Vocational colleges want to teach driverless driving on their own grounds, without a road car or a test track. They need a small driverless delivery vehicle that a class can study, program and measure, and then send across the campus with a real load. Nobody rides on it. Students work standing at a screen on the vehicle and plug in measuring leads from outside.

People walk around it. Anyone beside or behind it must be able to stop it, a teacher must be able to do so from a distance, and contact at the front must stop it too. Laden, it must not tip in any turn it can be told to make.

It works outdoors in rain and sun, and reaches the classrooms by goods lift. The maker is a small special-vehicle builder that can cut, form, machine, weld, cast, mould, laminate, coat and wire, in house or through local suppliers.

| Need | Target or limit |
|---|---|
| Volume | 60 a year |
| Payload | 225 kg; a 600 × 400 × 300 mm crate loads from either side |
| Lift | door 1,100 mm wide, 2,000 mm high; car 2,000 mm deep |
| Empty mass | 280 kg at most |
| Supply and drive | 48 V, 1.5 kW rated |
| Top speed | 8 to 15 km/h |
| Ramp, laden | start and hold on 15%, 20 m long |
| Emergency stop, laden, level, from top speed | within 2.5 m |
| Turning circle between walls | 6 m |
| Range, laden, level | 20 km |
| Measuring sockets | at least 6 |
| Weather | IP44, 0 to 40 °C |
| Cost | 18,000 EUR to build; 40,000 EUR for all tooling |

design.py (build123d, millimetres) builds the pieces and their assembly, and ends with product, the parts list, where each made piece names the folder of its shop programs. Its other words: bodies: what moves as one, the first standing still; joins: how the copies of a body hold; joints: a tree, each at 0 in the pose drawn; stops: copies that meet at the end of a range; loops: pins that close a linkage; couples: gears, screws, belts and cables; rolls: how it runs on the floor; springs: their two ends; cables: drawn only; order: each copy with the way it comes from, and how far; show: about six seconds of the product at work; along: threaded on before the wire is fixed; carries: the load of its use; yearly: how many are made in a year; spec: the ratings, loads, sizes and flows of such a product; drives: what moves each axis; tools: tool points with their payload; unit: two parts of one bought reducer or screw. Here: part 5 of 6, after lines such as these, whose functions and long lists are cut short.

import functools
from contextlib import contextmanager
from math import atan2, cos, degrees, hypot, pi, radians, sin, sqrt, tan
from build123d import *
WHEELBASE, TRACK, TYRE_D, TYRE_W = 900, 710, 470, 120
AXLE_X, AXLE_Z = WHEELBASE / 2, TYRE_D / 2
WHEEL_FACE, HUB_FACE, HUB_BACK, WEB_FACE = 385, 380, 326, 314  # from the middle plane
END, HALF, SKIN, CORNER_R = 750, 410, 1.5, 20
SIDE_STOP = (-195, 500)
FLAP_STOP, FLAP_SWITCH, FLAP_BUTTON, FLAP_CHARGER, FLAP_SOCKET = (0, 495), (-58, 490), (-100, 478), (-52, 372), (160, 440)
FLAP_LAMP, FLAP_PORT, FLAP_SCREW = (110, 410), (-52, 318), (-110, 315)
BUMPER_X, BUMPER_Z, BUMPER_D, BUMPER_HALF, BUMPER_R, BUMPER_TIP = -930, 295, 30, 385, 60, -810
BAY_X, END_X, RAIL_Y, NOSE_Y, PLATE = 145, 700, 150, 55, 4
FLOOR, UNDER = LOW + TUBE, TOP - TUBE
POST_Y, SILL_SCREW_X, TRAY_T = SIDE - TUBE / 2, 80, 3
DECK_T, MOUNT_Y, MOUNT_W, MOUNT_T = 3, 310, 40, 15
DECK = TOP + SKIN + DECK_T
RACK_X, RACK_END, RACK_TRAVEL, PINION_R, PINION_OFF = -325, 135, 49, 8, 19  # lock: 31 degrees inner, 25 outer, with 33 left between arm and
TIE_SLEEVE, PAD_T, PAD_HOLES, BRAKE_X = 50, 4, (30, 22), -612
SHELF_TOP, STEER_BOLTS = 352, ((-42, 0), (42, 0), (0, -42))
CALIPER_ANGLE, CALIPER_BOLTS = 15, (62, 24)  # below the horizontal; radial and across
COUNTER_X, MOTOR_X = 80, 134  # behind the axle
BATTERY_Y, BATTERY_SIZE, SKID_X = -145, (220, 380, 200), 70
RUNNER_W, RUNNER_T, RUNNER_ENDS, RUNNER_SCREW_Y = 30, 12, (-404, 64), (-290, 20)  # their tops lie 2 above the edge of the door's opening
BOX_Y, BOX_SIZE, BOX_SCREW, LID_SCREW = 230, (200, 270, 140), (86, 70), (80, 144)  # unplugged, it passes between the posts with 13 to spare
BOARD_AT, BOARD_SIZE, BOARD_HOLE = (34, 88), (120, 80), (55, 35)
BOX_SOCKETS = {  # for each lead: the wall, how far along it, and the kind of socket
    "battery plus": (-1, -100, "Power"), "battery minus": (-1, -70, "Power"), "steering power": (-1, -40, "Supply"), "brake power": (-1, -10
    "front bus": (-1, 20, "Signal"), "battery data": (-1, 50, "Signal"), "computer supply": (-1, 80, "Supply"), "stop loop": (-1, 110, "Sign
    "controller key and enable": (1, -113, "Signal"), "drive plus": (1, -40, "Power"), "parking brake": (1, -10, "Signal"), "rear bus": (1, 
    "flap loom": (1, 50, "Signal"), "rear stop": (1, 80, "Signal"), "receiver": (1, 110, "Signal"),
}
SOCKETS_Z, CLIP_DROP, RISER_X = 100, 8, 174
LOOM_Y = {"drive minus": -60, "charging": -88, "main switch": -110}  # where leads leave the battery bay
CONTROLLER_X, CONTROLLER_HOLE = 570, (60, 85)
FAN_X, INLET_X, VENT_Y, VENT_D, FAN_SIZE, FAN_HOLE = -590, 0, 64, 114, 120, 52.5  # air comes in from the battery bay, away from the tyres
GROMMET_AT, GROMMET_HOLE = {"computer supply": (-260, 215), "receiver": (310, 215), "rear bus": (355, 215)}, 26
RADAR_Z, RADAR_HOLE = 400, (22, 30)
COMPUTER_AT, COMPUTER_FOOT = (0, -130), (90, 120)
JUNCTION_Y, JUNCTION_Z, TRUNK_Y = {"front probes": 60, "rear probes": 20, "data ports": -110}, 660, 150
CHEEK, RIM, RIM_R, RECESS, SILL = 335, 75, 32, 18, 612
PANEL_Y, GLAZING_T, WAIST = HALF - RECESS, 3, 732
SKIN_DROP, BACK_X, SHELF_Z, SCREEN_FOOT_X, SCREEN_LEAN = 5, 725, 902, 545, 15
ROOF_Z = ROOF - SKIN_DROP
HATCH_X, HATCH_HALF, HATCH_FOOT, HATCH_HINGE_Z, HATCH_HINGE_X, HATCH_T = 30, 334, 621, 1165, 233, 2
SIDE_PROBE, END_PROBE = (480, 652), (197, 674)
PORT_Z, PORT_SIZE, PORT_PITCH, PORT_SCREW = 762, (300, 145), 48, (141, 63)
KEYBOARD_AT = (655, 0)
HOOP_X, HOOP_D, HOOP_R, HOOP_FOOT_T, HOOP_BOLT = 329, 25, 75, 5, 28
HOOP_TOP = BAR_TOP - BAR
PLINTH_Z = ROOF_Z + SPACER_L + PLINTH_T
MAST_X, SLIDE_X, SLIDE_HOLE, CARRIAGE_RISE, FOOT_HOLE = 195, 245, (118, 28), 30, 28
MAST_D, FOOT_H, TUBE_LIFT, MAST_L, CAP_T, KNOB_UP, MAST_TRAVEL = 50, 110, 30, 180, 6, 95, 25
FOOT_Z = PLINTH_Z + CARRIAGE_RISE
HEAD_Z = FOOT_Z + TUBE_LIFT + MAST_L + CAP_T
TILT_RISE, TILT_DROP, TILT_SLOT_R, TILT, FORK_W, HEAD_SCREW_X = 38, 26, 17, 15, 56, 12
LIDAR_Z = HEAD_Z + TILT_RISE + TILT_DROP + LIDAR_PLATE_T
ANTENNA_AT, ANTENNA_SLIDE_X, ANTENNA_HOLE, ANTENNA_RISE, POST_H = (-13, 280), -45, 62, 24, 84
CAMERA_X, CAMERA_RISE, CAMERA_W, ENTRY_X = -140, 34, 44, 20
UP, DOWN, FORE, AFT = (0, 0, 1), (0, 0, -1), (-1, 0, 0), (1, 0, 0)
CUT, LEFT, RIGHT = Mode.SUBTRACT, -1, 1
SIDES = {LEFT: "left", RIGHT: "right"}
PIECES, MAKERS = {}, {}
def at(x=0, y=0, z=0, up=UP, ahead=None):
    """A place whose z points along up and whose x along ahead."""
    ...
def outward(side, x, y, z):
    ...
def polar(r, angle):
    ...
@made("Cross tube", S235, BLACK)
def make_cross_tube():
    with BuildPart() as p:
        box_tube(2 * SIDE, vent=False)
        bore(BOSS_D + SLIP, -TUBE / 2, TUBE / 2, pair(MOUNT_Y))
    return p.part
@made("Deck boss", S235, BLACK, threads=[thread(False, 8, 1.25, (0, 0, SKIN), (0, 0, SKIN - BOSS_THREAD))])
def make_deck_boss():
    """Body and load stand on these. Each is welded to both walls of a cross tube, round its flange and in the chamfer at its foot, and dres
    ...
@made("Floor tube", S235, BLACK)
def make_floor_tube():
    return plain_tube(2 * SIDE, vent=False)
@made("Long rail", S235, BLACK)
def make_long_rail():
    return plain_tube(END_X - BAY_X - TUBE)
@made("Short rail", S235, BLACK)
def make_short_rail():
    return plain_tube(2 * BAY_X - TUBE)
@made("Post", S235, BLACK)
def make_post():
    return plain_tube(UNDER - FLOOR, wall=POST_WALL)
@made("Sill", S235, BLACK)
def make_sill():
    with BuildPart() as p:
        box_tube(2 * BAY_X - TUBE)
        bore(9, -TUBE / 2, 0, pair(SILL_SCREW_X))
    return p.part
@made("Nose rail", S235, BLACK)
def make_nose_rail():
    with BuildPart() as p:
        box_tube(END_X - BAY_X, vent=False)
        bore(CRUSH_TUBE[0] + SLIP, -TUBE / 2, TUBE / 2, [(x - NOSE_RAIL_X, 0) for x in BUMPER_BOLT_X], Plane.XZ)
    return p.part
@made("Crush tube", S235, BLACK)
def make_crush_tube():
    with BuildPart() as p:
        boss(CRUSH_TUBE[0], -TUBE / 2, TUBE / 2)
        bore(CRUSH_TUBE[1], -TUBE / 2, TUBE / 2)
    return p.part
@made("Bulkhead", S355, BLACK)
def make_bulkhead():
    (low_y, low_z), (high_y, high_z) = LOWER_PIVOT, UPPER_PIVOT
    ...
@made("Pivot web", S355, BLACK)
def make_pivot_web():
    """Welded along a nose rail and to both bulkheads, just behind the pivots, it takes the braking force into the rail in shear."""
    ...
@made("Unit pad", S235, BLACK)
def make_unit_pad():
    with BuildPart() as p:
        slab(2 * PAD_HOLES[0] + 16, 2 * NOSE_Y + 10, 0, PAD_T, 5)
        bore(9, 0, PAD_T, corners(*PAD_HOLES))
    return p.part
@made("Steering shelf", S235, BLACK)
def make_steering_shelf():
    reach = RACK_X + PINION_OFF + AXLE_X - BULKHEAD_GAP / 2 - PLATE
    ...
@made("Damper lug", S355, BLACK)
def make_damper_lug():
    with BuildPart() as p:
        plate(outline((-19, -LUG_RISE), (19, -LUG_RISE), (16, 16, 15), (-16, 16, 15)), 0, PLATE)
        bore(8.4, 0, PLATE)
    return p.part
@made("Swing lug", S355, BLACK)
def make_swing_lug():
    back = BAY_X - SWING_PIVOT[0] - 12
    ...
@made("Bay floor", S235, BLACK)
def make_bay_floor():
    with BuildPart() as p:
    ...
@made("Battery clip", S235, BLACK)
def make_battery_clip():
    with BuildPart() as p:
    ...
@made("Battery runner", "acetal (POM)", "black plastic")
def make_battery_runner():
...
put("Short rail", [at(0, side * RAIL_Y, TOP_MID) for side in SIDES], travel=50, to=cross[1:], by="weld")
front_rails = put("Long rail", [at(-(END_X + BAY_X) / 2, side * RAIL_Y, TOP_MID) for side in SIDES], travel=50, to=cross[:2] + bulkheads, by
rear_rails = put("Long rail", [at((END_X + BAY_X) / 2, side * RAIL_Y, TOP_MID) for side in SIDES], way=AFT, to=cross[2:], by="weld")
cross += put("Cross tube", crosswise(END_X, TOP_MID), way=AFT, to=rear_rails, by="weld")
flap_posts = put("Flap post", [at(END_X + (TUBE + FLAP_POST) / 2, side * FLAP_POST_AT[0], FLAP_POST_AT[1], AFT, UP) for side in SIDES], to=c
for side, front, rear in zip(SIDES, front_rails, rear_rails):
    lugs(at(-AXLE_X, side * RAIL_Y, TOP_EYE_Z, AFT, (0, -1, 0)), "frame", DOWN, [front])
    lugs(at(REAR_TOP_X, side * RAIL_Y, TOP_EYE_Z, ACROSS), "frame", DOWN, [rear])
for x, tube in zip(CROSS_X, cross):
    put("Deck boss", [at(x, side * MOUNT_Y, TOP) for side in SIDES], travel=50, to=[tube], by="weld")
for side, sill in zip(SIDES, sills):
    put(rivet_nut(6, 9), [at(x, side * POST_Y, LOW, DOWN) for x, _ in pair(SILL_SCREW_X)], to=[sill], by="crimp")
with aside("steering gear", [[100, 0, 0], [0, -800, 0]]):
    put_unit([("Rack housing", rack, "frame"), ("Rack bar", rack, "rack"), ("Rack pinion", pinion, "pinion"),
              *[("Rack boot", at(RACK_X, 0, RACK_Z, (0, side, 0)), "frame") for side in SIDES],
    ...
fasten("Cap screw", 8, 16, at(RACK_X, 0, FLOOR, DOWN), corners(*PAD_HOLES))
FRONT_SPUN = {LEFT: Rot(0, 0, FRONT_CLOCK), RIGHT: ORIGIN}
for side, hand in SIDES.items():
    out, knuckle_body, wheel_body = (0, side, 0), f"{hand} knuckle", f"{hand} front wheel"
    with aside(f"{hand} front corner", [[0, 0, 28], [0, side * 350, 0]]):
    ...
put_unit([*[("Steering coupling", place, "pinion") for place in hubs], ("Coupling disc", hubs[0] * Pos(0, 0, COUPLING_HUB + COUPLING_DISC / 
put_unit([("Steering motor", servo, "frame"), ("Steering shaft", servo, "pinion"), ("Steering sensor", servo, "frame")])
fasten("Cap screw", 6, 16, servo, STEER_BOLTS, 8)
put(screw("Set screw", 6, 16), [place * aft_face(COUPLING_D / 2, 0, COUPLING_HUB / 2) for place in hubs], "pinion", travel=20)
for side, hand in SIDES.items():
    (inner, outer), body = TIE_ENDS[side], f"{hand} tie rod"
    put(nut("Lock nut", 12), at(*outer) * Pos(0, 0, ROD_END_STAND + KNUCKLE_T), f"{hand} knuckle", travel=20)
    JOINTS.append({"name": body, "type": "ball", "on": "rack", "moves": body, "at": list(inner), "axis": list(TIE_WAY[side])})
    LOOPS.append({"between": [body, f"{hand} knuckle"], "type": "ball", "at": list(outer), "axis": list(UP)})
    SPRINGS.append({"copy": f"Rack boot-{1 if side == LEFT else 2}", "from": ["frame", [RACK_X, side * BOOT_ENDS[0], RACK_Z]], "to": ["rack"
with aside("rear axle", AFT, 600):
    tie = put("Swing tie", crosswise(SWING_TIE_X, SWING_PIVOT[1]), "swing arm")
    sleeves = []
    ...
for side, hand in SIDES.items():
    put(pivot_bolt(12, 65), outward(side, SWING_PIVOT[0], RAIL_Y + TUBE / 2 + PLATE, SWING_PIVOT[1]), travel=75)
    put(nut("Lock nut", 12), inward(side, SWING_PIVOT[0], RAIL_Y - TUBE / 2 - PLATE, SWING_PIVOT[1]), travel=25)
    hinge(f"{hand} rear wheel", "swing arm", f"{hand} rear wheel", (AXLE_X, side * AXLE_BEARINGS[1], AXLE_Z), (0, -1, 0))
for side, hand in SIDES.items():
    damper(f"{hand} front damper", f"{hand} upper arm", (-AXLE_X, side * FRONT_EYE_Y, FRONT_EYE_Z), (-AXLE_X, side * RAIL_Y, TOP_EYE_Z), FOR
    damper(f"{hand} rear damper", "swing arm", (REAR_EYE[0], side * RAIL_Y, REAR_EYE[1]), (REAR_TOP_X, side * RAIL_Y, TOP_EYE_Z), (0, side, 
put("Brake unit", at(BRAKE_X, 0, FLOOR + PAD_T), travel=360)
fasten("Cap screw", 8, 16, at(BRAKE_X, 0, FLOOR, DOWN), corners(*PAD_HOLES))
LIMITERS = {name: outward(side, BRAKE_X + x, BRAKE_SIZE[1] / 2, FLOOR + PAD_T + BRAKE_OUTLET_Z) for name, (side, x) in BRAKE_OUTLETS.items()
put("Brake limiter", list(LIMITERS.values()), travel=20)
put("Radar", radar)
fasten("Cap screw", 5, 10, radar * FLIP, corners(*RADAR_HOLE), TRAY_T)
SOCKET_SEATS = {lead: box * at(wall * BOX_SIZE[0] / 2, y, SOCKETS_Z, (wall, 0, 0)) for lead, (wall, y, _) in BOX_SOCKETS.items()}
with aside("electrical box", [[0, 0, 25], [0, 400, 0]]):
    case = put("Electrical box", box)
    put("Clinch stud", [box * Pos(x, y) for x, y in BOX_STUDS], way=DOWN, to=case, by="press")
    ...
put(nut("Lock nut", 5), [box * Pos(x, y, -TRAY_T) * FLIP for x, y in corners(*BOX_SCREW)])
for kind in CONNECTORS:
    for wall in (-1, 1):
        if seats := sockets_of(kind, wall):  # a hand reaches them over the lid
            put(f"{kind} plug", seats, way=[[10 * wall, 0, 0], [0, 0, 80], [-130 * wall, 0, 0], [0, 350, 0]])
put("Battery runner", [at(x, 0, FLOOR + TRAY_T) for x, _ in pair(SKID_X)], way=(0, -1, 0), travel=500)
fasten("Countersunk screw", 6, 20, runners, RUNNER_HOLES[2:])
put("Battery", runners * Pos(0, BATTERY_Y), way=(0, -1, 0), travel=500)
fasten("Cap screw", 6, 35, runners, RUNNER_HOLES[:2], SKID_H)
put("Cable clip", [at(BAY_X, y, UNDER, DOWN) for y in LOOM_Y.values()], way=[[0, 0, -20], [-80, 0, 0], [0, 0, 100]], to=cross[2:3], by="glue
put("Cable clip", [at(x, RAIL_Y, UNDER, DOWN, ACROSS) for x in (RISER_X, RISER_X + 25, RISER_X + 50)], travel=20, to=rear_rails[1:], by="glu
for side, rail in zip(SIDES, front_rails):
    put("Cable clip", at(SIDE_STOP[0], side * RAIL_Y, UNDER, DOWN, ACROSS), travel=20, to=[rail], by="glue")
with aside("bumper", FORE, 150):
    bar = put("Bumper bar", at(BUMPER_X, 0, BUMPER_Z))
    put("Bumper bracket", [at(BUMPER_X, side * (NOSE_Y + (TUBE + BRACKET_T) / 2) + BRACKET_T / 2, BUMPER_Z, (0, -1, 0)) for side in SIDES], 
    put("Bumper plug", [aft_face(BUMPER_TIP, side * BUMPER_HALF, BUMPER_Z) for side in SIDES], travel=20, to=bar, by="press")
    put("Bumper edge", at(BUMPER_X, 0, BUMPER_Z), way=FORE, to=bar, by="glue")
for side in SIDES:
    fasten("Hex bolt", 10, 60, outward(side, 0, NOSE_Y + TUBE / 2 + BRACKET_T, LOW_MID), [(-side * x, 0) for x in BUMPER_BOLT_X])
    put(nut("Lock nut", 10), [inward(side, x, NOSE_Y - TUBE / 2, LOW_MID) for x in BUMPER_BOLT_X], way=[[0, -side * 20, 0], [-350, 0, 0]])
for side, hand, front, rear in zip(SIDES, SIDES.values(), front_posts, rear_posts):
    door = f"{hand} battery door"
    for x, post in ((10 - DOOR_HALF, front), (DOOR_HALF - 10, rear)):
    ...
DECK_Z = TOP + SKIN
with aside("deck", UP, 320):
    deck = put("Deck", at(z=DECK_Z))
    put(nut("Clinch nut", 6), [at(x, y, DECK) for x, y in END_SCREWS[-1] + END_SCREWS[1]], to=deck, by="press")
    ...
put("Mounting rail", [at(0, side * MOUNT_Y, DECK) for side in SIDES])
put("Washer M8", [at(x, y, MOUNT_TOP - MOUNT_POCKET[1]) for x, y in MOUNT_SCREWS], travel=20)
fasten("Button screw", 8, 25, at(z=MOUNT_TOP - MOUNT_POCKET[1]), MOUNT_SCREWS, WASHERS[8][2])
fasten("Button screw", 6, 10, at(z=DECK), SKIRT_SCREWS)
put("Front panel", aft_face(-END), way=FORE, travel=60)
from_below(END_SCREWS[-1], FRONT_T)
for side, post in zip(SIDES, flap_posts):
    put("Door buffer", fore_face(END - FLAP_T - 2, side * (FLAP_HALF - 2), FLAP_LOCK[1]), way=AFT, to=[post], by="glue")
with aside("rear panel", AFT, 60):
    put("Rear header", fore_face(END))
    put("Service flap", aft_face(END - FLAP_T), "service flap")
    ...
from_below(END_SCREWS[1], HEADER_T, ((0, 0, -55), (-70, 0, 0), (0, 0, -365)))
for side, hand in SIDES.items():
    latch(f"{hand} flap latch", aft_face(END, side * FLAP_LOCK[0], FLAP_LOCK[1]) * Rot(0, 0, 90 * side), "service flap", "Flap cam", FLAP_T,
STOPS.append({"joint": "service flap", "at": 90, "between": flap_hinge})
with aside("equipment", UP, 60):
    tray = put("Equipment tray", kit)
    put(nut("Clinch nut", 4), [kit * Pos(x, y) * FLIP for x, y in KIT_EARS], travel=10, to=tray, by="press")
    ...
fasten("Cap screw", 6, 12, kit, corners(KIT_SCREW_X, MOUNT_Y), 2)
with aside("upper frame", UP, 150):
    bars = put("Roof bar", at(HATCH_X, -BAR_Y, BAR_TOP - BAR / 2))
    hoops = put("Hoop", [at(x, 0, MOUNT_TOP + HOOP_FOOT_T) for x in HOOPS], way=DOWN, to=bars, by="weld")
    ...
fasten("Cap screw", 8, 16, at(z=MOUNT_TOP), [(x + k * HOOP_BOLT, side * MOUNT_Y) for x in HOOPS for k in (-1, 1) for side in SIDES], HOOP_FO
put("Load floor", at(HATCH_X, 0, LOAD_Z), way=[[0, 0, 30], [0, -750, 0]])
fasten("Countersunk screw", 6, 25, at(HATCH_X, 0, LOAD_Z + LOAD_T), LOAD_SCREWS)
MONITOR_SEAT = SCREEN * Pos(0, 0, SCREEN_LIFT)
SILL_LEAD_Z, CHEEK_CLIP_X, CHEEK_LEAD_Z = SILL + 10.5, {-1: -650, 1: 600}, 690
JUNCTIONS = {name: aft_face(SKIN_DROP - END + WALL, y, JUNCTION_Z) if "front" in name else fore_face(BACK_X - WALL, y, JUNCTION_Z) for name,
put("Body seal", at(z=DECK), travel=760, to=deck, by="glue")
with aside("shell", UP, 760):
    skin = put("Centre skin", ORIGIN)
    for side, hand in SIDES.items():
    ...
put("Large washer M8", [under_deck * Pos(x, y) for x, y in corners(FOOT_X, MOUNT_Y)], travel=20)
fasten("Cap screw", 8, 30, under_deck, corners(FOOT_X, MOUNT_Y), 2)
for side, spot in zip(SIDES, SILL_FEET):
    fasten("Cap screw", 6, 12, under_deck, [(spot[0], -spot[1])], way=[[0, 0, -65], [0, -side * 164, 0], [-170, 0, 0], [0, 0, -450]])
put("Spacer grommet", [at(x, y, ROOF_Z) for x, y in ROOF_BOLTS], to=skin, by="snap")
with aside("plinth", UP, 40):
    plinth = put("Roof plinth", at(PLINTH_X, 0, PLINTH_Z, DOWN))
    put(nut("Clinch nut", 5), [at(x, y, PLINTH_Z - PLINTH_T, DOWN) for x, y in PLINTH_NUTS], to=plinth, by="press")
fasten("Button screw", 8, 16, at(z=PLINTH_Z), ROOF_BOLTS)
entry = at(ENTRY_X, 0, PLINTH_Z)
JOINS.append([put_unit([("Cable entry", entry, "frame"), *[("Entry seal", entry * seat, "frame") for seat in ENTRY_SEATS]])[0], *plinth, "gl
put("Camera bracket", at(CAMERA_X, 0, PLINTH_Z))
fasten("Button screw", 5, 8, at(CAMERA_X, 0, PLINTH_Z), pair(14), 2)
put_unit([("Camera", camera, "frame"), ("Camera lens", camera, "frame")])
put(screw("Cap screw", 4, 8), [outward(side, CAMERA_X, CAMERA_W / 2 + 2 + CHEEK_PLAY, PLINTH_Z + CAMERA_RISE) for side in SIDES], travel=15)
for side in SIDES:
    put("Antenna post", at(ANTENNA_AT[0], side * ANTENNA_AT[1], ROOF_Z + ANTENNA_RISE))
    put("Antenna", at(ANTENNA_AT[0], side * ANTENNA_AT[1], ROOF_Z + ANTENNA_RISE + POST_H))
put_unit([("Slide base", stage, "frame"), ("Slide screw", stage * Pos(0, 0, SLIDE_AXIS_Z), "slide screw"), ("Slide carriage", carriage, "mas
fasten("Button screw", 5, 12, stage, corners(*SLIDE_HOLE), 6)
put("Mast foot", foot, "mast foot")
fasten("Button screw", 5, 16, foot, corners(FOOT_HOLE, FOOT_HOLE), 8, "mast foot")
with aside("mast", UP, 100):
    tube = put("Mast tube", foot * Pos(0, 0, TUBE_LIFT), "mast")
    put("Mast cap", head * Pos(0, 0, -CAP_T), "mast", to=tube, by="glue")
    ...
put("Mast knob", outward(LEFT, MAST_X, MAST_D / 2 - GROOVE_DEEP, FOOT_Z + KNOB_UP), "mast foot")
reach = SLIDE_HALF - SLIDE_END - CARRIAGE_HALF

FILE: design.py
slide("mast height", "mast foot", "mast", (MAST_X, 0, FOOT_Z + KNOB_UP), UP, range=[-MAST_TRAVEL, MAST_TRAVEL], holds_by=["Mast knob-1", "Mast tube-1"])
hinge("lidar tilt", "mast", "lidar head", (MAST_X, 0, HEAD_Z + TILT_RISE), ACROSS, range=[-TILT, TILT], holds_by=[tilt_screws[0][1], "Lidar cradle-1"])
hinge("lidar scan", "lidar head", "lidar rotor", (MAST_X, 0, LIDAR_Z + 17), UP)
STOPS += [{"joint": "mast slide", "at": SLIDE_X + k * reach - MAST_X, "between": ["Slide carriage-1", "Slide base-1"]} for k in (-1, 1)]
STOPS += [{"joint": "mast height", "at": k * MAST_TRAVEL, "between": ["Mast tube-1", "Mast knob-1"]} for k in (-1, 1)]
STOPS += [{"joint": "lidar tilt", "at": k * TILT, "between": ["Lidar cradle-1", tilt_screws[0][1]]} for k in (-1, 1)]

put("Keyboard", at(*KEYBOARD_AT, SHELF_Z), to=skin, by="glue")

# Wheels
for side, hand in SIDES.items():
    for x, end, spun in ((-AXLE_X, "front", FRONT_SPUN[side]), (AXLE_X, "rear", ORIGIN)):
        place, body = outward(side, x, TRACK / 2, AXLE_Z) * spun, f"{hand} {end} wheel"
        put_unit([("Wheel", place, body), ("Tyre", place, body)], travel=140)
        put("Wheel nut", [place * Pos(*stud, WHEEL_HUB - CONE_H) for stud in STUDS], body, travel=60)


# Wiring and brake hoses
# Rails
#   48 V     battery, 40 Ah, 100 A lasting and 150 A peak, switched inside its management system by the main switch; 100 A fuse; 16 mm2
#   48 V     charging: from the inlet to the battery's charge port, 15 A; 20 A fuse in the port; 2.5 mm2
#   48 V     drive: from the fuse through the contactor to the motor controller, 70 A rated and 120 A peak; 16 mm2
#   48 V     key: 3 A fuse ahead of the contactor, to the controller's key input, which keeps its link charged (47 ohms, 3 mF: 1.1 A, 0.6 s); 1 mm2
#   48 V     branch: 25 A fuse, to the converter and on to the computer supply, 11 A each; 4 mm2
#   12 V     chassis: converter in the box, 40 A, 6 mm2 to the branch fuses and 6 mm2 back from the minus bar; each branch has a return of its own size
#   12 V       steering servo, 18 A: 25 A fuse, then the steering relay; 4 mm2
#   12 V       brake unit, 12.5 A: 15 A fuse; 2.5 mm2
#   12 V       control board with its outputs, 4.4 A: 7.5 A fuse; 1.5 mm2
#   12 V         flap's sockets, port and reset button, 0.75 A: a resettable fuse of their own on the board
#   12 V     SAFE: from the board through the safety relay's first path, and back to the board on J4, 0.55 A
#   12 V     HOLD: likewise through its delayed path, 2.65 A
#   24 V     computer supply, 15 A: computer 8.5 A, which gives the screen 12 V and the camera and keyboard 5 V
#   12 V     computer supply, 10 A: router with lidar 2.5 A, navigation unit 0.5 A, probe controller 0.25 A, fans 0.7 A
# What                      Driver or input                          Cable
#   drive motor             motor controller                         three orange phase leads, 16 mm2
#   its Hall sensors        motor controller                         motor sensors
#   controller's enable     the safety relay's second path           controller key and enable
#   parking brake           HOLD on board J7, 2.5 A; holds when dead parking brake
#   contactor coil          SAFE on board J5, 0.5 A                  contactor coil
#   its mirror contact      safety relay, in the reset loop          contactor mirror
#   steering relay coil     HOLD on board J5, 0.15 A                 relay coil
#   steering motor, sensor  the servo's own CAN driver               steering power; front bus on board J2
#   brake unit, its sensor  own CAN driver; stop input on SAFE       brake power; front bus
#   radar                   board J2, 0.6 A and CAN                  front bus
#   side stops, bumper edge safety relay, both channels              stop loop
#   rear stop, charge pilot safety relay, both channels              rear stop, a cable of its own; charge pilot
#   remote receiver         safety relay, both channels; CAN on J3   receiver; rear bus
#   reset button, lamp      safety relay, through board J6 and J4    flap loom; safety link
#   flap's sockets and port board J6                                 flap loom
#   battery management      CAN on board J8                          battery data
#   two fans                computer supply                          fans
#   motor controller, PC    CAN on board J3                          rear bus
#   lidar, motor, encoder   its own driver; router                   lidar
#   camera, screen, keys    computer                                 their own leads
#   two antennas            navigation unit                          coaxial leads
#   probes, hatch switches  probe controller                         two junction boxes and their trunks
#   eight data ports        computer                                 a junction box and its trunk
# Any stop, the bumper edge, the remote or a charging plug drops SAFE and the enable until the reset button is pressed. That cuts the drive
# in two ways and applies the four discs at their limited pressure. HOLD drops 1.5 s later, when the vehicle stands, cuts the steering and
# closes the parking brake. A welded contactor blocks the reset. The board closes the contactor only when the controller reports its link
# within 1 V of the battery, so that at most 25 A flows. While the remote's back-off key is held, its contacts bridge the bumper edge alone
# and the board allows only reversing at a creep.
# Each lead ends in a keyed plug on the socket drawn. Only the plugs on the box are drawn, and not the ties that hold the leads to the tubes every 150
CABLES = []
RED, ORANGE, GREY, SHEATH = "red rubber", "orange rubber", "grey rubber", "black rubber"


def cable(name, d, finish, *runs):
    """A run is a body and the corners that the cable follows on it, bent at 3.6 diameters. Between two runs it hangs free."""
    through = []
    for body, *corner in runs:
        corner = [Vector(c) for c in corner]
        ways = [(b - a).normalized() for a, b in zip(corner, corner[1:])]
        marks = [(corner[0], ways[0])]
        for c, before, after in zip(corner[1:], ways, ways[1:]):
            back = 3.6 * d * tan(radians(before.get_angle(after)) / 2)
            marks += [(c - before * back, before), (c + after * back, after)]
        through += [[body, [round(v, 1) for v in spot], [round(v, 3) for v in way]] for spot, way in (*marks, (corner[-1], ways[-1]))]
    CABLES.append({"name": name, "d": d, "finish": finish, "through": through})


def wire(name, d, finish, *corner):
    cable(name, d, finish, ("frame", *corner))


def arch(start, end, z):
    """Up from one terminal, across at z, and down onto the other."""
    return start, (*start[:2], z), (*end[:2], z), end


def terminal(name, key):
    return tuple((PLACES[name][0] * Pos(TERMINALS[name][key])).position)


def onto(name, key, z):
    spot = terminal(name, key)
    return (*spot[:2], z), spot


BOX_Z, UNDER_Z, POLE_Z = FLOOR + TRAY_T + SOCKETS_Z, UNDER - CLIP_DROP, FLOOR + TRAY_T + RUNNER_T + SKID_H + BATTERY_SIZE[2] + 7
POLE_Y, CONTROLLER_IN = BATTERY_Y + BATTERY_POLE[1], CONTROLLER_X + CONTROLLER_POLES[0][0]
plug = lambda name, along=0: (BOARD_AT[0] + BOARD_PLUGS[name][0] + along, BOX_Y + BOARD_AT[1] + BOARD_PLUGS[name][1], FLOOR + TRAY_T + 8 + BOARD_T)


def socket_back(lead, pole=0):
    """A corner behind a socket of the box, and its back; pole is 1 for the upper and -1 for the lower of two wires."""
    return [tuple((SOCKET_SEATS[lead] * Pos(0, 0, -SOCKET_IN - out)).position + Vector(0, 0, 3 * pole)) for out in (22, 0)]


def to_socket(start, lead, rise=0, pole=0):
    """From a terminal in the box up to so far above the sockets, and into the back of one."""
    corner, back = socket_back(lead, pole)
    in_line = abs(start[1] - back[1]) < 0.1 and not rise
    return start, (*start[:2], back[2] + rise), *([] if in_line else [corner]), back


def from_plug(lead, level):
    """From a plug on the box out to its riser, and up to level."""
    x, y, z = (SOCKET_SEATS[lead] * Pos(0, 0, PLUG_END)).position
    riser = BOX_SOCKETS[lead][0] * RISER_X
    return (x, y, z), (riser, y, z), (riser, y, level)


def from_bar(key, reach):
    """A terminal of the minus bar, and a corner so far in front of it."""
    x, y, z = terminal("Minus bar", key)
    return (x, y, z), (x + reach, y, z)


# Inside the box
wire("battery plus in the box", 8, RED, *to_socket(terminal("Main fuse", "battery"), "battery plus"))
wire("fuse to contactor", 8, RED, *arch(terminal("Main fuse", "drive"), terminal("Contactor", "in"), BOX_Z))
wire("drive plus in the box", 8, RED, terminal("Contactor", "out"), (*terminal("Contactor", "out")[:2], BOX_Z - 8), socket_back("drive plus")[1])
wire("key in the box", 3, RED, *to_socket(terminal("Main fuse", "key"), "controller key and enable", pole=-1))
wire("enable in the box", 3, GREY, *to_socket(terminal("Safety relay", "enable"), "controller key and enable", 24, 1))
wire("converter plus", 5, RED, *arch(terminal("Main fuse", "branch"), terminal("Converter", "plus"), BOX_Z - 25))
wire("converter minus", 5, SHEATH, *to_socket(terminal("Converter", "minus"), "battery minus"))
wire("computer supply in the box", 7, SHEATH, *to_socket(terminal("Converter", "48 V on"), "computer supply", -16))
wire("12 V to the fuses", 7, RED, *arch(terminal("Converter", "12 V"), terminal("Branch fuses", "in"), BOX_Z - 25))
wire("0 V from the minus bar", 7, SHEATH, *from_bar("in", 40), terminal("Converter", "0 V"))
wire("fuse to steering relay", 5, RED, *arch(terminal("Branch fuses", "steering"), terminal("Steering relay", "in"), BOX_Z - 35))
wire("steering plus", 5, RED, *to_socket(terminal("Steering relay", "out"), "steering power", pole=1))
wire("brake plus", 4, RED, *to_socket(terminal("Branch fuses", "brake"), "brake power", pole=1))
for key, d in (("steering", 5), ("brake", 4)):
    wire(f"{key} minus", d, SHEATH, *from_bar(key, 20), *socket_back(f"{key} power", -1))
wire("board plus", 3.5, RED, *arch(terminal("Branch fuses", "board"), plug("supply"), BOX_Z - 35))
bar_end, bar_corner = from_bar("board", 60)
wire("board minus", 3.5, SHEATH, bar_end, bar_corner, (*plug("supply", 4)[:2], bar_corner[2]), plug("supply", 4))
wire("contactor coil", 4, GREY, *arch(plug("coils", 2), terminal("Contactor", "coil"), BOX_Z - 18))
wire("contactor mirror", 3, GREY, *arch(terminal("Contactor", "mirror"), terminal("Safety relay", "feedback"), BOX_Z - 10))
wire("relay coil", 3, GREY, *arch(plug("coils", 14), terminal("Steering relay", "coil"), BOX_Z - 40))
wire("safety link", 6, GREY, *arch(plug("safety relay", 8), terminal("Safety relay", "board"), BOX_Z - 16))
for lead, start, rise in (("parking brake", plug("parking brake"), -22), ("front bus", plug("front bus"), 20), ("battery data", plug("battery data"), 28),
                          ("rear bus", plug("rear bus"), 12), ("flap loom", plug("flap"), 20), ("stop loop", terminal("Safety relay", "stop loop"), 0),
                          ("rear stop", terminal("Safety relay", "rear stop"), 0), ("receiver", terminal("Safety relay", "receiver"), 6)):
    wire(f"{lead} in the box", 4, GREY, *to_socket(start, lead, rise))

# Power; the leads to steering, brake unit and computer supply have two cores
wire("battery plus", 8, RED, *from_plug("battery plus", POLE_Z), (-RISER_X, POLE_Y, POLE_Z), (-BATTERY_POLE[0] - 11, POLE_Y, POLE_Z))
wire("drive plus", 8, RED, *from_plug("drive plus", UNDER_Z), (RISER_X, -30, UNDER_Z), (CONTROLLER_IN - 8, -30, UNDER_Z))
wire("drive minus", 8, SHEATH, (BATTERY_POLE[0], POLE_Y, POLE_Z + 7), (BATTERY_POLE[0], POLE_Y, UNDER_Z), (BATTERY_POLE[0], LOOM_Y["drive minus"], UNDER_Z), (CONTROLLER_IN - 8, LOOM_Y["drive minus"], UNDER_Z))

wire("battery minus", 5, SHEATH, *from_plug("battery minus", POLE_Z + 11), (-RISER_X, 60, POLE_Z + 11), (-50, 60, POLE_Z + 11), (-50, POLE_Y + 55, POLE_Z + 11), (BATTERY_POLE[0], POLE_Y + 55, POLE_Z + 11), (BATTERY_POLE[0], POLE_Y + 11, POLE_Z))
wire("controller key and enable", 5, GREY, *from_plug("controller key and enable", 494), (RISER_X, -25, 494), (430, -25, 494), (CONTROLLER_X - 40, -25, 480), (CONTROLLER_X + 15, -25, 480), (CONTROLLER_X + 15, -25, DECK_Z - 56))
SERVO_X, SERVO_Z = RACK_X + PINION_OFF, SHELF_TOP + 42
wire("steering power", 8, SHEATH, *from_plug("steering power", 481), (-RISER_X, 94, 481), (-230, 36, 476), (-230, 36, SERVO_Z + 35))
BRAKE_Z = FLOOR + PAD_T
wire("brake power", 7, SHEATH, *from_plug("brake power", 491), (-RISER_X, -28, 491), (-300, -28, 470), (BRAKE_X, -28, 470), (BRAKE_X, -28, BRAKE_Z + 165))
PHASE_Z = AXLE_Z + TERMINAL_AT[2]
for k, (x, y) in enumerate(CONTROLLER_POLES[2:]):
    end = TERMINAL_AT[1] + 22 * (k - 1)
    cable(f"phase {'UVW'[k]}", 8, ORANGE, ("frame", (CONTROLLER_IN, y, DECK_Z - 54), (CONTROLLER_IN, y, 486), (CONTROLLER_IN - 36, y + 12, 486)), ("swing arm", (CONTROLLER_IN - 36, end - 10, PHASE_Z + 45), (AXLE_X + MOTOR_X, end, PHASE_Z + 45), (AXLE_X + MOTOR_X, end, PHASE_Z)))

# Chassis signals
cable("motor sensors", 5, GREY, ("frame", (CONTROLLER_X + 30, 35, DECK_Z - 56), (CONTROLLER_X + 30, 35, 470), (CONTROLLER_X - 40, -10, 470)), ("swing arm", (CONTROLLER_X - 40, 60, PHASE_Z + 25), (AXLE_X + MOTOR_X, 60, PHASE_Z + 25), (AXLE_X + MOTOR_X, 85, PHASE_Z - 10), (AXLE_X + MOTOR_X, TERMINAL_AT[1] - 35, PHASE_Z - 10)))
BRAKE_LEAD_Y = MOTOR_END + 25
cable("parking brake", 5, SHEATH, ("frame", *from_plug("parking brake", BOX_Z + 22)), ("swing arm", (250, BRAKE_LEAD_Y, AXLE_Z + 130), (250, BRAKE_LEAD_Y, AXLE_Z + 95), (AXLE_X + MOTOR_X, BRAKE_LEAD_Y, AXLE_Z + 95), (AXLE_X + MOTOR_X, BRAKE_LEAD_Y, AXLE_Z + 63)))
wire("front bus", 6, GREY, *from_plug("front bus", 500), (-RISER_X, 110, 500), (-200, 10, 500), (SERVO_X, 0, 488), (SERVO_X, 0, SHELF_TOP + 76))
BATTERY_SOCKET = (BATTERY_DATA[0], BATTERY_Y + BATTERY_DATA[1])
wire("battery data", 4, GREY, *from_plug("battery data", 509), (-RISER_X, -200, 509), (*BATTERY_SOCKET, 509), (*BATTERY_SOCKET, POLE_Z + 7))
wire("front bus to brake unit", 6, GREY, (SERVO_X - 34, 0, SHELF_TOP + 68), (BRAKE_X + 30, 6, SHELF_TOP + 68), (BRAKE_X + 30, 6, BRAKE_Z + 70))
wire("front bus to radar", 6, GREY, (BRAKE_X - 30, 6, BRAKE_Z + 70), (BRAKE_X - 30, 6, RADAR_Z), (-END_X - 13, 0, RADAR_Z))
wire("rear bus", 6, GREY, *from_plug("rear bus", 508), (RISER_X + 26, 212, 508), (RISER_X + 26, 96, 508), (430, 96, 508), (CONTROLLER_X + 18, 96, 494), (CONTROLLER_X + 18, 10, 490), (CONTROLLER_X + 18, 10, DECK_Z - 56))
STOP_X, STOP_Y, STOP_Z = SIDE_STOP[0], HALF - 42, SIDE_STOP[1]
wire("stop loop", 7, SHEATH, *from_plug("stop loop", 400), (STOP_X, 335, 450), (STOP_X, 335, STOP_Z - 5), (STOP_X, STOP_Y, STOP_Z - 5))
wire("stop loop across", 6, SHEATH, (STOP_X, STOP_Y, STOP_Z + 5), (STOP_X, 340, STOP_Z + 5), (STOP_X, 215, STOP_Z + 9), (STOP_X, 180, UNDER_Z), (STOP_X, -300, UNDER_Z), (STOP_X, -340, STOP_Z + 5), (STOP_X, -STOP_Y, STOP_Z + 5))
EDGE_LEAD = (BUMPER_X - 23, -90)
wire("stop loop to bumper", 5, SHEATH, (STOP_X, -STOP_Y, STOP_Z - 5), (STOP_X, EDGE_LEAD[1], STOP_Z - 5), (-300, EDGE_LEAD[1], 465), (-665, EDGE_LEAD[1], 465), (-665, EDGE_LEAD[1], 255), (*EDGE_LEAD, 255), (*EDGE_LEAD, BUMPER_Z - 11))

# To the service flap, each with a loop that lets it open
FLAP_BACK, SWITCH_Y, CHARGE_Y = END - 42, LOOM_Y["main switch"], LOOM_Y["charging"]
SOCKET_BACK, (SOCKET_Y, SOCKET_Z) = END - 26, FLAP_SOCKET
cable("flap loom", 7, GREY, ("frame", *from_plug("flap loom", UNDER_Z), (RISER_X + 25, 235, UNDER_Z), (RISER_X + 25, 112, UNDER_Z), (655, 112, UNDER_Z), (655, 112, 380), (655, 200, 380)), ("service flap", (END - 62, SOCKET_Y + 40, SOCKET_Z), (END - 62, *FLAP_SOCKET), (SOCKET_BACK, *FLAP_SOCKET)))
cable("rear stop", 5, SHEATH, ("frame", *from_plug("rear stop", UNDER_Z), (RISER_X + 50, 250, UNDER_Z), (RISER_X + 50, 122, UNDER_Z), (640, 122, UNDER_Z), (640, 122, 412), (640, 50, 412)), ("service flap", (FLAP_BACK - 36, FLAP_STOP[0], 450), (FLAP_BACK - 36, *FLAP_STOP), (FLAP_BACK, *FLAP_STOP)))
cable("main switch", 5, GREY, ("frame", (20, POLE_Y + 11, POLE_Z), (20, SWITCH_Y, POLE_Z), (62, SWITCH_Y, POLE_Z), (120, SWITCH_Y, UNDER_Z), (648, SWITCH_Y, UNDER_Z), (648, SWITCH_Y, 420), (648, -85, 420)), ("service flap", (FLAP_BACK - 28, FLAP_SWITCH[0], 450), (FLAP_BACK - 28, *FLAP_SWITCH), (FLAP_BACK, *FLAP_SWITCH)))
cable("charging", 8, ORANGE, ("frame", (-20, POLE_Y + 11, POLE_Z), (-20, CHARGE_Y, POLE_Z), (67, CHARGE_Y, POLE_Z), (118, CHARGE_Y, UNDER_Z), (470, CHARGE_Y, UNDER_Z), (590, CHARGE_Y, 495), (590, CHARGE_Y, 360), (590, -170, 360)), ("service flap", (END - 75, -170, FLAP_CHARGER[1]), (END - 75, *FLAP_CHARGER), (END - 26, *FLAP_CHARGER)))
for name, d, x, (x0, *start), (x1, *end) in (
        ("charge pilot", 4, FLAP_BACK - 16, (FLAP_BACK, FLAP_STOP[0] - 5, FLAP_STOP[1] - 5), (SOCKET_BACK, FLAP_CHARGER[0] + 10, FLAP_CHARGER[1] + 10)),
        ("service sockets", 4, FLAP_BACK - 6, (SOCKET_BACK, SOCKET_Y, SOCKET_Z - 8), (SOCKET_BACK, -SOCKET_Y, SOCKET_Z - 8)),
        ("reset button", 3, FLAP_BACK, (SOCKET_BACK, -SOCKET_Y, SOCKET_Z + 8), (END - 16, *FLAP_BUTTON)),
        ("status lamp", 3, FLAP_BACK + 2, (SOCKET_BACK, SOCKET_Y - 8, SOCKET_Z), (END - 16, *FLAP_LAMP)),
        ("flap port", 3, FLAP_BACK + 2, (SOCKET_BACK, -SOCKET_Y - 8, SOCKET_Z), (END - 16, *FLAP_PORT))):
    cable(name, d, GREY, ("service flap", (x0, *start), (x, *start), (x, *end), (x1, *end)))

# Brake hoses
PORT_X, PORT_DROP = polar(103, CALIPER_ANGLE)
caliper_port = lambda x, side, inside=0: (x - PORT_X, side * (WEB_FACE - 4 - inside), AXLE_Z - PORT_DROP)
from_limiter = lambda name: [tuple((LIMITERS[name] * Pos(0, 0, LIMITER_L + out)).position) for out in (0, 24)]
for side, hand in SIDES.items():
    cable(f"{hand} front brake hose", 6, SHEATH, ("frame", *from_limiter(f"{hand} front"), (BRAKE_X + 30, side * 135, 330)), (f"{hand} knuckle", (-AXLE_X - PORT_X - 10, side * 265, 270), caliper_port(-AXLE_X, side, 42), caliper_port(-AXLE_X, side)))
cable("rear brake hose", 6, SHEATH, ("frame", *from_limiter("rear"), (BRAKE_X - 14, -119, 400), (-570, -70, 450), (-220, -70, 450), (-120, -215, 480), (RISER_X, -215, 480), (RISER_X, -215, 300)), ("swing arm", (240, -215, AXLE_Z - PORT_DROP + 12), (270, -215, AXLE_Z - PORT_DROP + 12), (AXLE_X - PORT_X, -260, AXLE_Z - PORT_DROP + 4), (*caliper_port(AXLE_X, LEFT)[:2], AXLE_Z - PORT_DROP + 3)))
cable("rear brake link", 5, SHEATH, ("swing arm", *[(*caliper_port(AXLE_X, side)[:2], AXLE_Z - PORT_DROP - 3) for side in SIDES]))

# Above the deck, all under the load floor
DECK_LEAD_Z = DECK + CLIP_DROP


def into_computer(key, reach=0):
    """The socket, and a corner so far in front of it."""
    return [tuple((PLACES["Computer"][0] * computer_socket(key) * Pos(0, 0, SOCKET_H + out)).position) for out in ((reach, 0) if reach else (0,))]


def unit_to_computer(name, own, key):
    end, = into_computer(key)
    return *reversed(onto(name, own, end[2])), end


def through_deck(name, low, high):
    return (*GROMMET_AT[name], low), (*GROMMET_AT[name], high)


wire("computer supply", 7, SHEATH, *from_plug("computer supply", UNDER_Z - 8), *through_deck("computer supply", UNDER_Z - 8, 690), *onto("Computer supply", "in", 690))
wire("receiver", 7, SHEATH, *from_plug("receiver", UNDER_Z), *through_deck("receiver", UNDER_Z, 675), *onto("Remote receiver", "contacts", 675))
wire("rear bus to receiver", 7, GREY, (CONTROLLER_X + 42, -20, DECK_Z - 56), (CONTROLLER_X + 42, -20, 480), (CONTROLLER_X + 42, GROMMET_AT["rear bus"][1], 480), *through_deck("rear bus", 515, 655), *onto("Remote receiver", "bus in", 655))
bus_way, bus_socket = into_computer("bus", 150)
wire("receiver to computer", 6, GREY, *reversed(onto("Remote receiver", "bus out", bus_way[2])), bus_way, bus_socket)
wire("fans", 4, SHEATH, *reversed(onto("Computer supply", "fans", 665)), (-290, 255, 665), (-400, VENT_Y, DECK_LEAD_Z), (FAN_X + FAN_SIZE / 2, VENT_Y, DECK_LEAD_Z))
wire("second fan", 4, SHEATH, *[(FAN_X, side * (VENT_Y - FAN_SIZE / 2), DECK_LEAD_Z) for side in SIDES])
wire("computer power", 7, SHEATH, *unit_to_computer("Computer supply", "computer", "power"))
for key, name in (("router", "Router"), ("navigation", "Navigation unit"), ("probes", "Probe controller")):
    wire(f"{key} power", 4, SHEATH, *arch(terminal("Computer supply", key), terminal(name, "power"), 655))
    wire(f"{key} to computer", 5, GREY, *unit_to_computer(name, "data", key))


# The shell's own leads end in its three junction boxes, so that three plugs free them
def into_junction(name, k, reach):
    return [tuple((JUNCTIONS[name] * Pos(*JUNCTION_SOCKETS[k], JUNCTION_SIZE[2] + SOCKET_H + out)).position) for out in (reach, 0)]


def to_junction(name, k, reach, *corner):
    """Along x from the last corner, across, and into the k-th socket."""
    way, socket = into_junction(name, k, reach)
    return *corner, (way[0], *corner[-1][1:]), way, socket


def trunk(name):
    x, y, z = (JUNCTIONS[name] * Pos(0, -JUNCTION_SIZE[1] / 2 - SOCKET_H, JUNCTION_SIZE[2] / 2)).position
    return (x, y, z), (x, y, DECK_LEAD_Z)


for side, hand in SIDES.items():
    lane = side * (CHEEK - CLIP_DROP)
    for k, end, probe_x, reach in ((-1, "front", SKIN_DROP - END + 22, 20), (1, "rear", BACK_X - 22, 50)):
        name, outer = f"{end} probes", 0 if k * side > 0 else 6
        wire(f"{hand} {end} end probe", 3.5, SHEATH, *to_junction(name, outer, reach, (probe_x, side * END_PROBE[0], END_PROBE[1])))
        x, z = k * SIDE_PROBE[0], SIDE_PROBE[1]
        wire(f"{hand} {end} side probe", 3.5, SHEATH, *to_junction(name, outer + 1, reach + 14, (x, side * (PANEL_Y - 22), z), (x, lane, z), (CHEEK_CLIP_X[k] - 25 * k, lane, CHEEK_LEAD_Z + 2)))
    sill_y = side * (JAMB_Y - CLIP_DROP)
    wire(f"{hand} hatch switch", 3.5, SHEATH, *to_junction("front probes", 3 if side == LEFT else 5, 42, (HATCH_X - 25, sill_y, SILL_LEAD_Z), (-340, sill_y, SILL_LEAD_Z), (-450, lane, CHEEK_LEAD_Z - 2)))
for k, (y, z) in enumerate(PORTS):
    wire(f"data port {k + 1}", 4, GREY, *to_junction("data ports", 6 - k + 2 * (k % 2), 20 + 16 * (k % 2), (BACK_X + PORT_LIFT - 14, y, PORT_Z + z)))
wire("front probes trunk", 7, SHEATH, *trunk("front probes"), (-675, TRUNK_Y, DECK_LEAD_Z), (-340, TRUNK_Y, DECK_LEAD_Z), (-250, TRUNK_Y, 690), (20, TRUNK_Y, 690), *onto("Probe controller", "front", 690))
wire("rear probes trunk", 7, SHEATH, *trunk("rear probes"), (370, JUNCTION_Y["rear probes"], DECK_LEAD_Z), (300, JUNCTION_Y["rear probes"], 675), *onto("Probe controller", "rear", 675))
wire("data ports trunk", 8, GREY, *trunk("data ports"), (370, JUNCTION_Y["data ports"], DECK_LEAD_Z), *into_computer("data ports", 150))
behind_screen = lambda z: tuple((MONITOR_SEAT * Pos(-100, -110, z)).position)
wire("screen", 7, SHEATH, behind_screen(-SCREEN_BACK), behind_screen(-SCREEN_BACK - 50), (420, -250, 800), (390, -262, 690), *into_computer("screen", 40))
wire("keyboard", 4, SHEATH, (KEYBOARD_AT[0] - 62.5, -110, SHELF_Z + 5), (SHELF_LEAD[0], -110, SHELF_Z + 5), (SHELF_LEAD[0], -165, SHELF_Z + 22), (*SHELF_LEAD, SHELF_Z + 22), (*SHELF_LEAD, 840), (420, -255, 670), *into_computer("keyboard", 30))


def down_the_hoop(start, side, k, low):
    """Under the roof to the front hoop, and down the front of its leg as the k-th lead."""
    x, y, z = HOOPS[0] - 20 - 7 * k, side * (MOUNT_Y - 22), HOOP_TOP + 5 + 7 * k
    return (*start, z), (x, start[1], z), (x, y, HOOP_TOP - HOOP_R), (x, y, low)


for side, hand in SIDES.items():
    tnc, lead, z = (ANTENNA_AT[0] + ANTENNA_PLUG - 6, side * ANTENNA_AT[1]), (ANTENNA_LEAD[0], side * ANTENNA_LEAD[1]), ROOF_Z + ANTENNA_RISE + POST_H - 10
    wire(f"{hand} antenna", 4, SHEATH, (*tnc, z), (*tnc, z - 25), (*lead, ROOF_Z + 30), *down_the_hoop(lead, side, 0, 706), *onto("Navigation unit", hand, 706))
ENTRY_Z, CAMERA_TOP = PLINTH_Z + ENTRY_RISE, PLINTH_Z + CAMERA_RISE + 21
(CAMERA_IN, _, _), (LIDAR_IN, _, _), (_, TRIGGER_Y, _) = [(entry * seat).position for seat in ENTRY_SEATS]
way_in = into_computer("camera", MOUNT_Y - 22 + COMPUTER_AT[1] - COMPUTER_SIZE[1] / 2 - SOCKET_H)
wire("camera", 5, "white rubber", (CAMERA_X - 5, 0, CAMERA_TOP), (CAMERA_X - 5, 0, PLINTH_Z + 80), (CAMERA_X + 30, -5, PLINTH_Z + 108), (CAMERA_X + 85, -15, PLINTH_Z + 100), (CAMERA_IN - 38, -58, ENTRY_Z), (CAMERA_IN, -58, ENTRY_Z),
     (CAMERA_IN, 0, ENTRY_Z), *down_the_hoop((CAMERA_IN, 0), LEFT, 1, way_in[0][2]), *way_in)
way_in = into_computer("camera trigger", MOUNT_Y - 22 + COMPUTER_AT[1] - COMPUTER_SIZE[1] / 2 - SOCKET_H)
wire("camera trigger", 4, SHEATH, (CAMERA_X + 35, TRIGGER_Y, CAMERA_TOP), (CAMERA_X + 35, TRIGGER_Y, PLINTH_Z + 120), (CAMERA_X + 65, TRIGGER_Y, PLINTH_Z + 120), (ENTRY_X - 48, TRIGGER_Y, ENTRY_Z),
     (ENTRY_X, TRIGGER_Y, ENTRY_Z), *down_the_hoop((ENTRY_X, TRIGGER_Y), LEFT, 2, way_in[0][2]), *way_in)
lidar_lead = lambda r, z: (MAST_X + polar(r, LIDAR_PLUG)[0], polar(r, LIDAR_PLUG)[1], LIDAR_Z + z)
cable("lidar", 6, SHEATH, ("lidar head", lidar_lead(68, 10), lidar_lead(100, 10), lidar_lead(112, -30)),
      ("mast foot", lidar_lead(104, PLINTH_Z + 50 - LIDAR_Z), lidar_lead(104, PLINTH_Z + 6 - LIDAR_Z), (MAST_X - 30, -75, PLINTH_Z + 6)),
      ("frame", (MAST_X - 30, -165, PLINTH_Z + 4), (LIDAR_IN + 6, -150, PLINTH_Z + 4), (LIDAR_IN, -70, ENTRY_Z), (LIDAR_IN, 3, ENTRY_Z), *down_the_hoop((LIDAR_IN, 3), RIGHT, 1, 700), *onto("Router", "lidar", 700)))

def copies(name):
    return [place * MAKERS[name]() for place in PLACES[name]]


if __name__ == "__main__":
    assembly = Compound(children=[
        *copies("Floor tube"),  # Floor tube
        *copies("Sill"),  # Sill
        *copies("Bay floor"),  # Bay floor
        *copies("Clinch nut M6"),  # Clinch nut M6
        *copies("Battery clip"),  # Battery clip
        *copies("Post"),  # Post
        *copies("Swing lug"),  # Swing lug
        *copies("Nose rail"),  # Nose rail
        *copies("Crush tube"),  # Crush tube
        *copies("Unit pad"),  # Unit pad
        *copies("Bulkhead"),  # Bulkhead
        *copies("Steering shelf"),  # Steering shelf
        *copies("Pivot web"),  # Pivot web
        *copies("Radar plate"),  # Radar plate
        *copies("Cross tube"),  # Cross tube
        *copies("Short rail"),  # Short rail
        *copies("Long rail"),  # Long rail
        *copies("Flap post"),  # Flap post
        *copies("Damper lug"),  # Damper lug
        *copies("Deck boss"),  # Deck boss
        *copies("Flush rivet nut M6"),  # Flush rivet nut M6
        *copies("Rack housing"),  # Rack housing
        *copies("Rack bar"),  # Rack bar
        *copies("Rack pinion"),  # Rack pinion
        *copies("Rack boot"),  # Rack boot
        *copies("Inner joint stud"),  # Inner joint stud
        *copies("Thin nut M12"),  # Thin nut M12
        *copies("Tie rod"),  # Tie rod
        *copies("Rod end housing"),  # Rod end housing
        *copies("Rod end stud"),  # Rod end stud
        *copies("Cap screw M8x16"),  # Cap screw M8x16
        *copies("Left knuckle"),  # Left knuckle
        *copies("Ball joint housing"),  # Ball joint housing
        *copies("Ball joint stud"),  # Ball joint stud
        *copies("Lock nut M12"),  # Lock nut M12
        *copies("Spindle"),  # Spindle
        *copies("Washer M16"),  # Washer M16
        *copies("Lock nut M16"),  # Lock nut M16
        *copies("Lower wishbone"),  # Lower wishbone
        *copies("Arm tube"),  # Arm tube
        *copies("Pivot bush"),  # Pivot bush
        *copies("Front pivot sleeve"),  # Front pivot sleeve
        *copies("Upper wishbone"),  # Upper wishbone
        *copies("Front hub"),  # Front hub
        *copies("Wheel stud"),  # Wheel stud
        *copies("Bearing outer ring"),  # Bearing outer ring
        *copies("Bearing inner ring"),  # Bearing inner ring
        *copies("Outer spacer"),  # Outer spacer
        *copies("Inner spacer"),  # Inner spacer
        *copies("Circlip"),  # Circlip
        *copies("Brake disc"),  # Brake disc
        *copies("Caliper"),  # Caliper
        *copies("Hex bolt M8x20"),  # Hex bolt M8x20
        *copies("Pivot shim"),  # Pivot shim
        *copies("Pivot bolt M12x180"),  # Pivot bolt M12x180
        *copies("Right knuckle"),  # Right knuckle
        *copies("Steering coupling"),  # Steering coupling
        *copies("Coupling disc"),  # Coupling disc
        *copies("Steering motor"),  # Steering motor
        *copies("Steering shaft"),  # Steering shaft
        *copies("Steering sensor"),  # Steering sensor
        *copies("Cap screw M6x16"),  # Cap screw M6x16
        *copies("Set screw M6x16"),  # Set screw M6x16
        *copies("Swing tie"),  # Swing tie
        *copies("Trailing arm"),  # Trailing arm
        *copies("Swing sleeve"),  # Swing sleeve
        *copies("Swing bush shell"),  # Swing bush shell
        *copies("Swing bush"),  # Swing bush
        *copies("Swing bush core"),  # Swing bush core
        *copies("Axle housing"),  # Axle housing
        *copies("Motor stator"),  # Motor stator
        *copies("Motor terminals"),  # Motor terminals
        *copies("Parking brake"),  # Parking brake
        *copies("Motor rotor"),  # Motor rotor
        *copies("Countershaft"),  # Countershaft
        *copies("Differential"),  # Differential
        *copies("Axle bearing"),  # Axle bearing
        *copies("Half shaft"),  # Half shaft
        *copies("Cap screw M10x55"),  # Cap screw M10x55
        *copies("Pivot bolt M12x65"),  # Pivot bolt M12x65
        *copies("Damper body"),  # Damper body
        *copies("Damper rod"),  # Damper rod
        *copies("Damper spring"),  # Damper spring
        *copies("Damper bush"),  # Damper bush
        *copies("Damper sleeve"),  # Damper sleeve
        *copies("Pivot bolt M8x50"),  # Pivot bolt M8x50
        *copies("Lock nut M8"),  # Lock nut M8
        *copies("Brake unit"),  # Brake unit
        *copies("Brake limiter"),  # Brake limiter
        *copies("Radar"),  # Radar
        *copies("Cap screw M5x10"),  # Cap screw M5x10
        *copies("Electrical box"),  # Electrical box
        *copies("Clinch stud"),  # Clinch stud
        *copies("Board standoff"),  # Board standoff
        *copies("Box end"),  # Box end
        *copies("Box rim"),  # Box rim
        *copies("Flanged rivet nut M6"),  # Flanged rivet nut M6
        *copies("Converter"),  # Converter
        *copies("Main fuse"),  # Main fuse
        *copies("Contactor"),  # Contactor
        *copies("Branch fuses"),  # Branch fuses
        *copies("Steering relay"),  # Steering relay
        *copies("Safety relay"),  # Safety relay
        *copies("Lock nut M5"),  # Lock nut M5
        *copies("Minus bar"),  # Minus bar
        *copies("Control board"),  # Control board
        *copies("Cap screw M3x6"),  # Cap screw M3x6
        *copies("Power socket"),  # Power socket
        *copies("Supply socket"),  # Supply socket
        *copies("Signal socket"),  # Signal socket
        *copies("Panel nut M16"),  # Panel nut M16
        *copies("Box lid"),  # Box lid
        *copies("Lid gasket"),  # Lid gasket
        *copies("Button screw M6x16"),  # Button screw M6x16
        *copies("Power plug"),  # Power plug
        *copies("Supply plug"),  # Supply plug
        *copies("Signal plug"),  # Signal plug
        *copies("Battery runner"),  # Battery runner
        *copies("Countersunk screw M6x20"),  # Countersunk screw M6x20
        *copies("Battery"),  # Battery
        *copies("Cap screw M6x35"),  # Cap screw M6x35
        *copies("Cable clip"),  # Cable clip
        *copies("Bumper bar"),  # Bumper bar
        *copies("Bumper bracket"),  # Bumper bracket
        *copies("Bumper plug"),  # Bumper plug
        *copies("Bumper edge"),  # Bumper edge
        *copies("Hex bolt M10x60"),  # Hex bolt M10x60
        *copies("Lock nut M10"),  # Lock nut M10
        *copies("Door buffer"),  # Door buffer
        *copies("Left skirt"),  # Left skirt
        *copies("Arch liner"),  # Arch liner
        *copies("Stop body"),  # Stop body
        *copies("Stop head"),  # Stop head
        *copies("Panel nut M22"),  # Panel nut M22
        *copies("Battery door"),  # Battery door
        *copies("Door fixed leaf"),  # Door fixed leaf
        *copies("Door moving leaf"),  # Door moving leaf
        *copies("Countersunk screw M5x16"),  # Countersunk screw M5x16
        *copies("Latch plate"),  # Latch plate
        *copies("Latch plug"),  # Latch plug
        *copies("Latch lever"),  # Latch lever
        *copies("Panel nut M19"),  # Panel nut M19
        *copies("Door cam"),  # Door cam
        *copies("Button screw M4x6"),  # Button screw M4x6
        *copies("Button screw M6x12"),  # Button screw M6x12
        *copies("Right skirt"),  # Right skirt
        *copies("Deck"),  # Deck
        *copies("Clinch nut M4"),  # Clinch nut M4
        *copies("Motor controller"),  # Motor controller
        *copies("Air filter"),  # Air filter
        *copies("Filter mat"),  # Filter mat
        *copies("Filter cover"),  # Filter cover
        *copies("Fan"),  # Fan
        *copies("Cap screw M4x35"),  # Cap screw M4x35
        *copies("Cap screw M4x10"),  # Cap screw M4x10
        *copies("Deck drain"),  # Deck drain
        *copies("Deck grommet"),  # Deck grommet
        *copies("Remote receiver"),  # Remote receiver
        *copies("Button screw M4x10"),  # Button screw M4x10
        *copies("Mounting rail"),  # Mounting rail
        *copies("Washer M8"),  # Washer M8
        *copies("Button screw M8x25"),  # Button screw M8x25
        *copies("Button screw M6x10"),  # Button screw M6x10
        *copies("Front panel"),  # Front panel
        *copies("Rear header"),  # Rear header
        *copies("Service flap"),  # Service flap
        *copies("Flap fixed leaf"),  # Flap fixed leaf
        *copies("Flap moving leaf"),  # Flap moving leaf
        *copies("Main switch"),  # Main switch
        *copies("Main switch head"),  # Main switch head
        *copies("Reset button"),  # Reset button
        *copies("Panel nut M12"),  # Panel nut M12
        *copies("Status lamp"),  # Status lamp
        *copies("Data port"),  # Data port
        *copies("Button screw M5x12"),  # Button screw M5x12
        *copies("Charging socket"),  # Charging socket
        *copies("Button screw M4x12"),  # Button screw M4x12
        *copies("Lock nut M4"),  # Lock nut M4
        *copies("Service socket"),  # Service socket
        *copies("Flap cam"),  # Flap cam
        *copies("Equipment tray"),  # Equipment tray
        *copies("Navigation unit"),  # Navigation unit
        *copies("Router"),  # Router
        *copies("Probe controller"),  # Probe controller
        *copies("Computer supply"),  # Computer supply
        *copies("Button screw M4x8"),  # Button screw M4x8
        *copies("Isolator"),  # Isolator
        *copies("Computer"),  # Computer
        *copies("Cap screw M6x12"),  # Cap screw M6x12
        *copies("Roof bar"),  # Roof bar
        *copies("Hoop"),  # Hoop
        *copies("Hoop foot"),  # Hoop foot
        *copies("Floor bar"),  # Floor bar
        *copies("Roof spacer"),  # Roof spacer
        *copies("Load floor"),  # Load floor
        *copies("Countersunk screw M6x25"),  # Countersunk screw M6x25
        *copies("Body seal"),  # Body seal
        *copies("Centre skin"),  # Centre skin
        *copies("Cheek"),  # Cheek
        *copies("Cleat dowel"),  # Cleat dowel
        *copies("Skin cleat"),  # Skin cleat
        *copies("Side cleat"),  # Side cleat
        *copies("Shell foot"),  # Shell foot
        *copies("Shell mount"),  # Shell mount
        *copies("Left screen cove"),  # Left screen cove
        *copies("Back cove"),  # Back cove
        *copies("Left side shell"),  # Left side shell
        *copies("Hatch frame"),  # Hatch frame
        *copies("Hatch seal"),  # Hatch seal
        *copies("Side glazing"),  # Side glazing
        *copies("Probe sleeve"),  # Probe sleeve
        *copies("Probe"),  # Probe
        *copies("Strut bracket"),  # Strut bracket
        *copies("Hinge rail"),  # Hinge rail
        *copies("Sill foot"),  # Sill foot
        *copies("Hatch"),  # Hatch
        *copies("Hatch rib"),  # Hatch rib
        *copies("Hatch rail"),  # Hatch rail
        *copies("Hatch glazing"),  # Hatch glazing
        *copies("Hatch pull"),  # Hatch pull
        *copies("Hatch bolt"),  # Hatch bolt
        *copies("Hatch catch"),  # Hatch catch
        *copies("Hinge packer"),  # Hinge packer
        *copies("Hatch fixed leaf"),  # Hatch fixed leaf
        *copies("Hatch moving leaf"),  # Hatch moving leaf
        *copies("Countersunk screw M5x25"),  # Countersunk screw M5x25
        *copies("Countersunk screw M5x20"),  # Countersunk screw M5x20
        *copies("Strut tube"),  # Strut tube
        *copies("Strut rod"),  # Strut rod
        *copies("Shoulder screw"),  # Shoulder screw
        *copies("Lock nut M6"),  # Lock nut M6
        *copies("Right screen cove"),  # Right screen cove
        *copies("Right side shell"),  # Right side shell
        *copies("Junction box"),  # Junction box
        *copies("Connector panel"),  # Connector panel
        *copies("Panel gasket"),  # Panel gasket
        *copies("Button screw M4x16"),  # Button screw M4x16
        *copies("Washer M4"),  # Washer M4
        *copies("Screen seal"),  # Screen seal
        *copies("Screen glass"),  # Screen glass
        *copies("Screen gasket"),  # Screen gasket
        *copies("Screen case"),  # Screen case
        *copies("Screen bar"),  # Screen bar
        *copies("Screen rail"),  # Screen rail
        *copies("Screen strap"),  # Screen strap
        *copies("Cap screw M4x8"),  # Cap screw M4x8
        *copies("Antenna rail"),  # Antenna rail
        *copies("Antenna lock"),  # Antenna lock
        *copies("Button screw M5x20"),  # Button screw M5x20
        *copies("Washer M5"),  # Washer M5
        *copies("Roof grommet"),  # Roof grommet
        *copies("Roof collar"),  # Roof collar
        *copies("Large washer M8"),  # Large washer M8
        *copies("Cap screw M8x30"),  # Cap screw M8x30
        *copies("Spacer grommet"),  # Spacer grommet
        *copies("Roof plinth"),  # Roof plinth
        *copies("Clinch nut M5"),  # Clinch nut M5
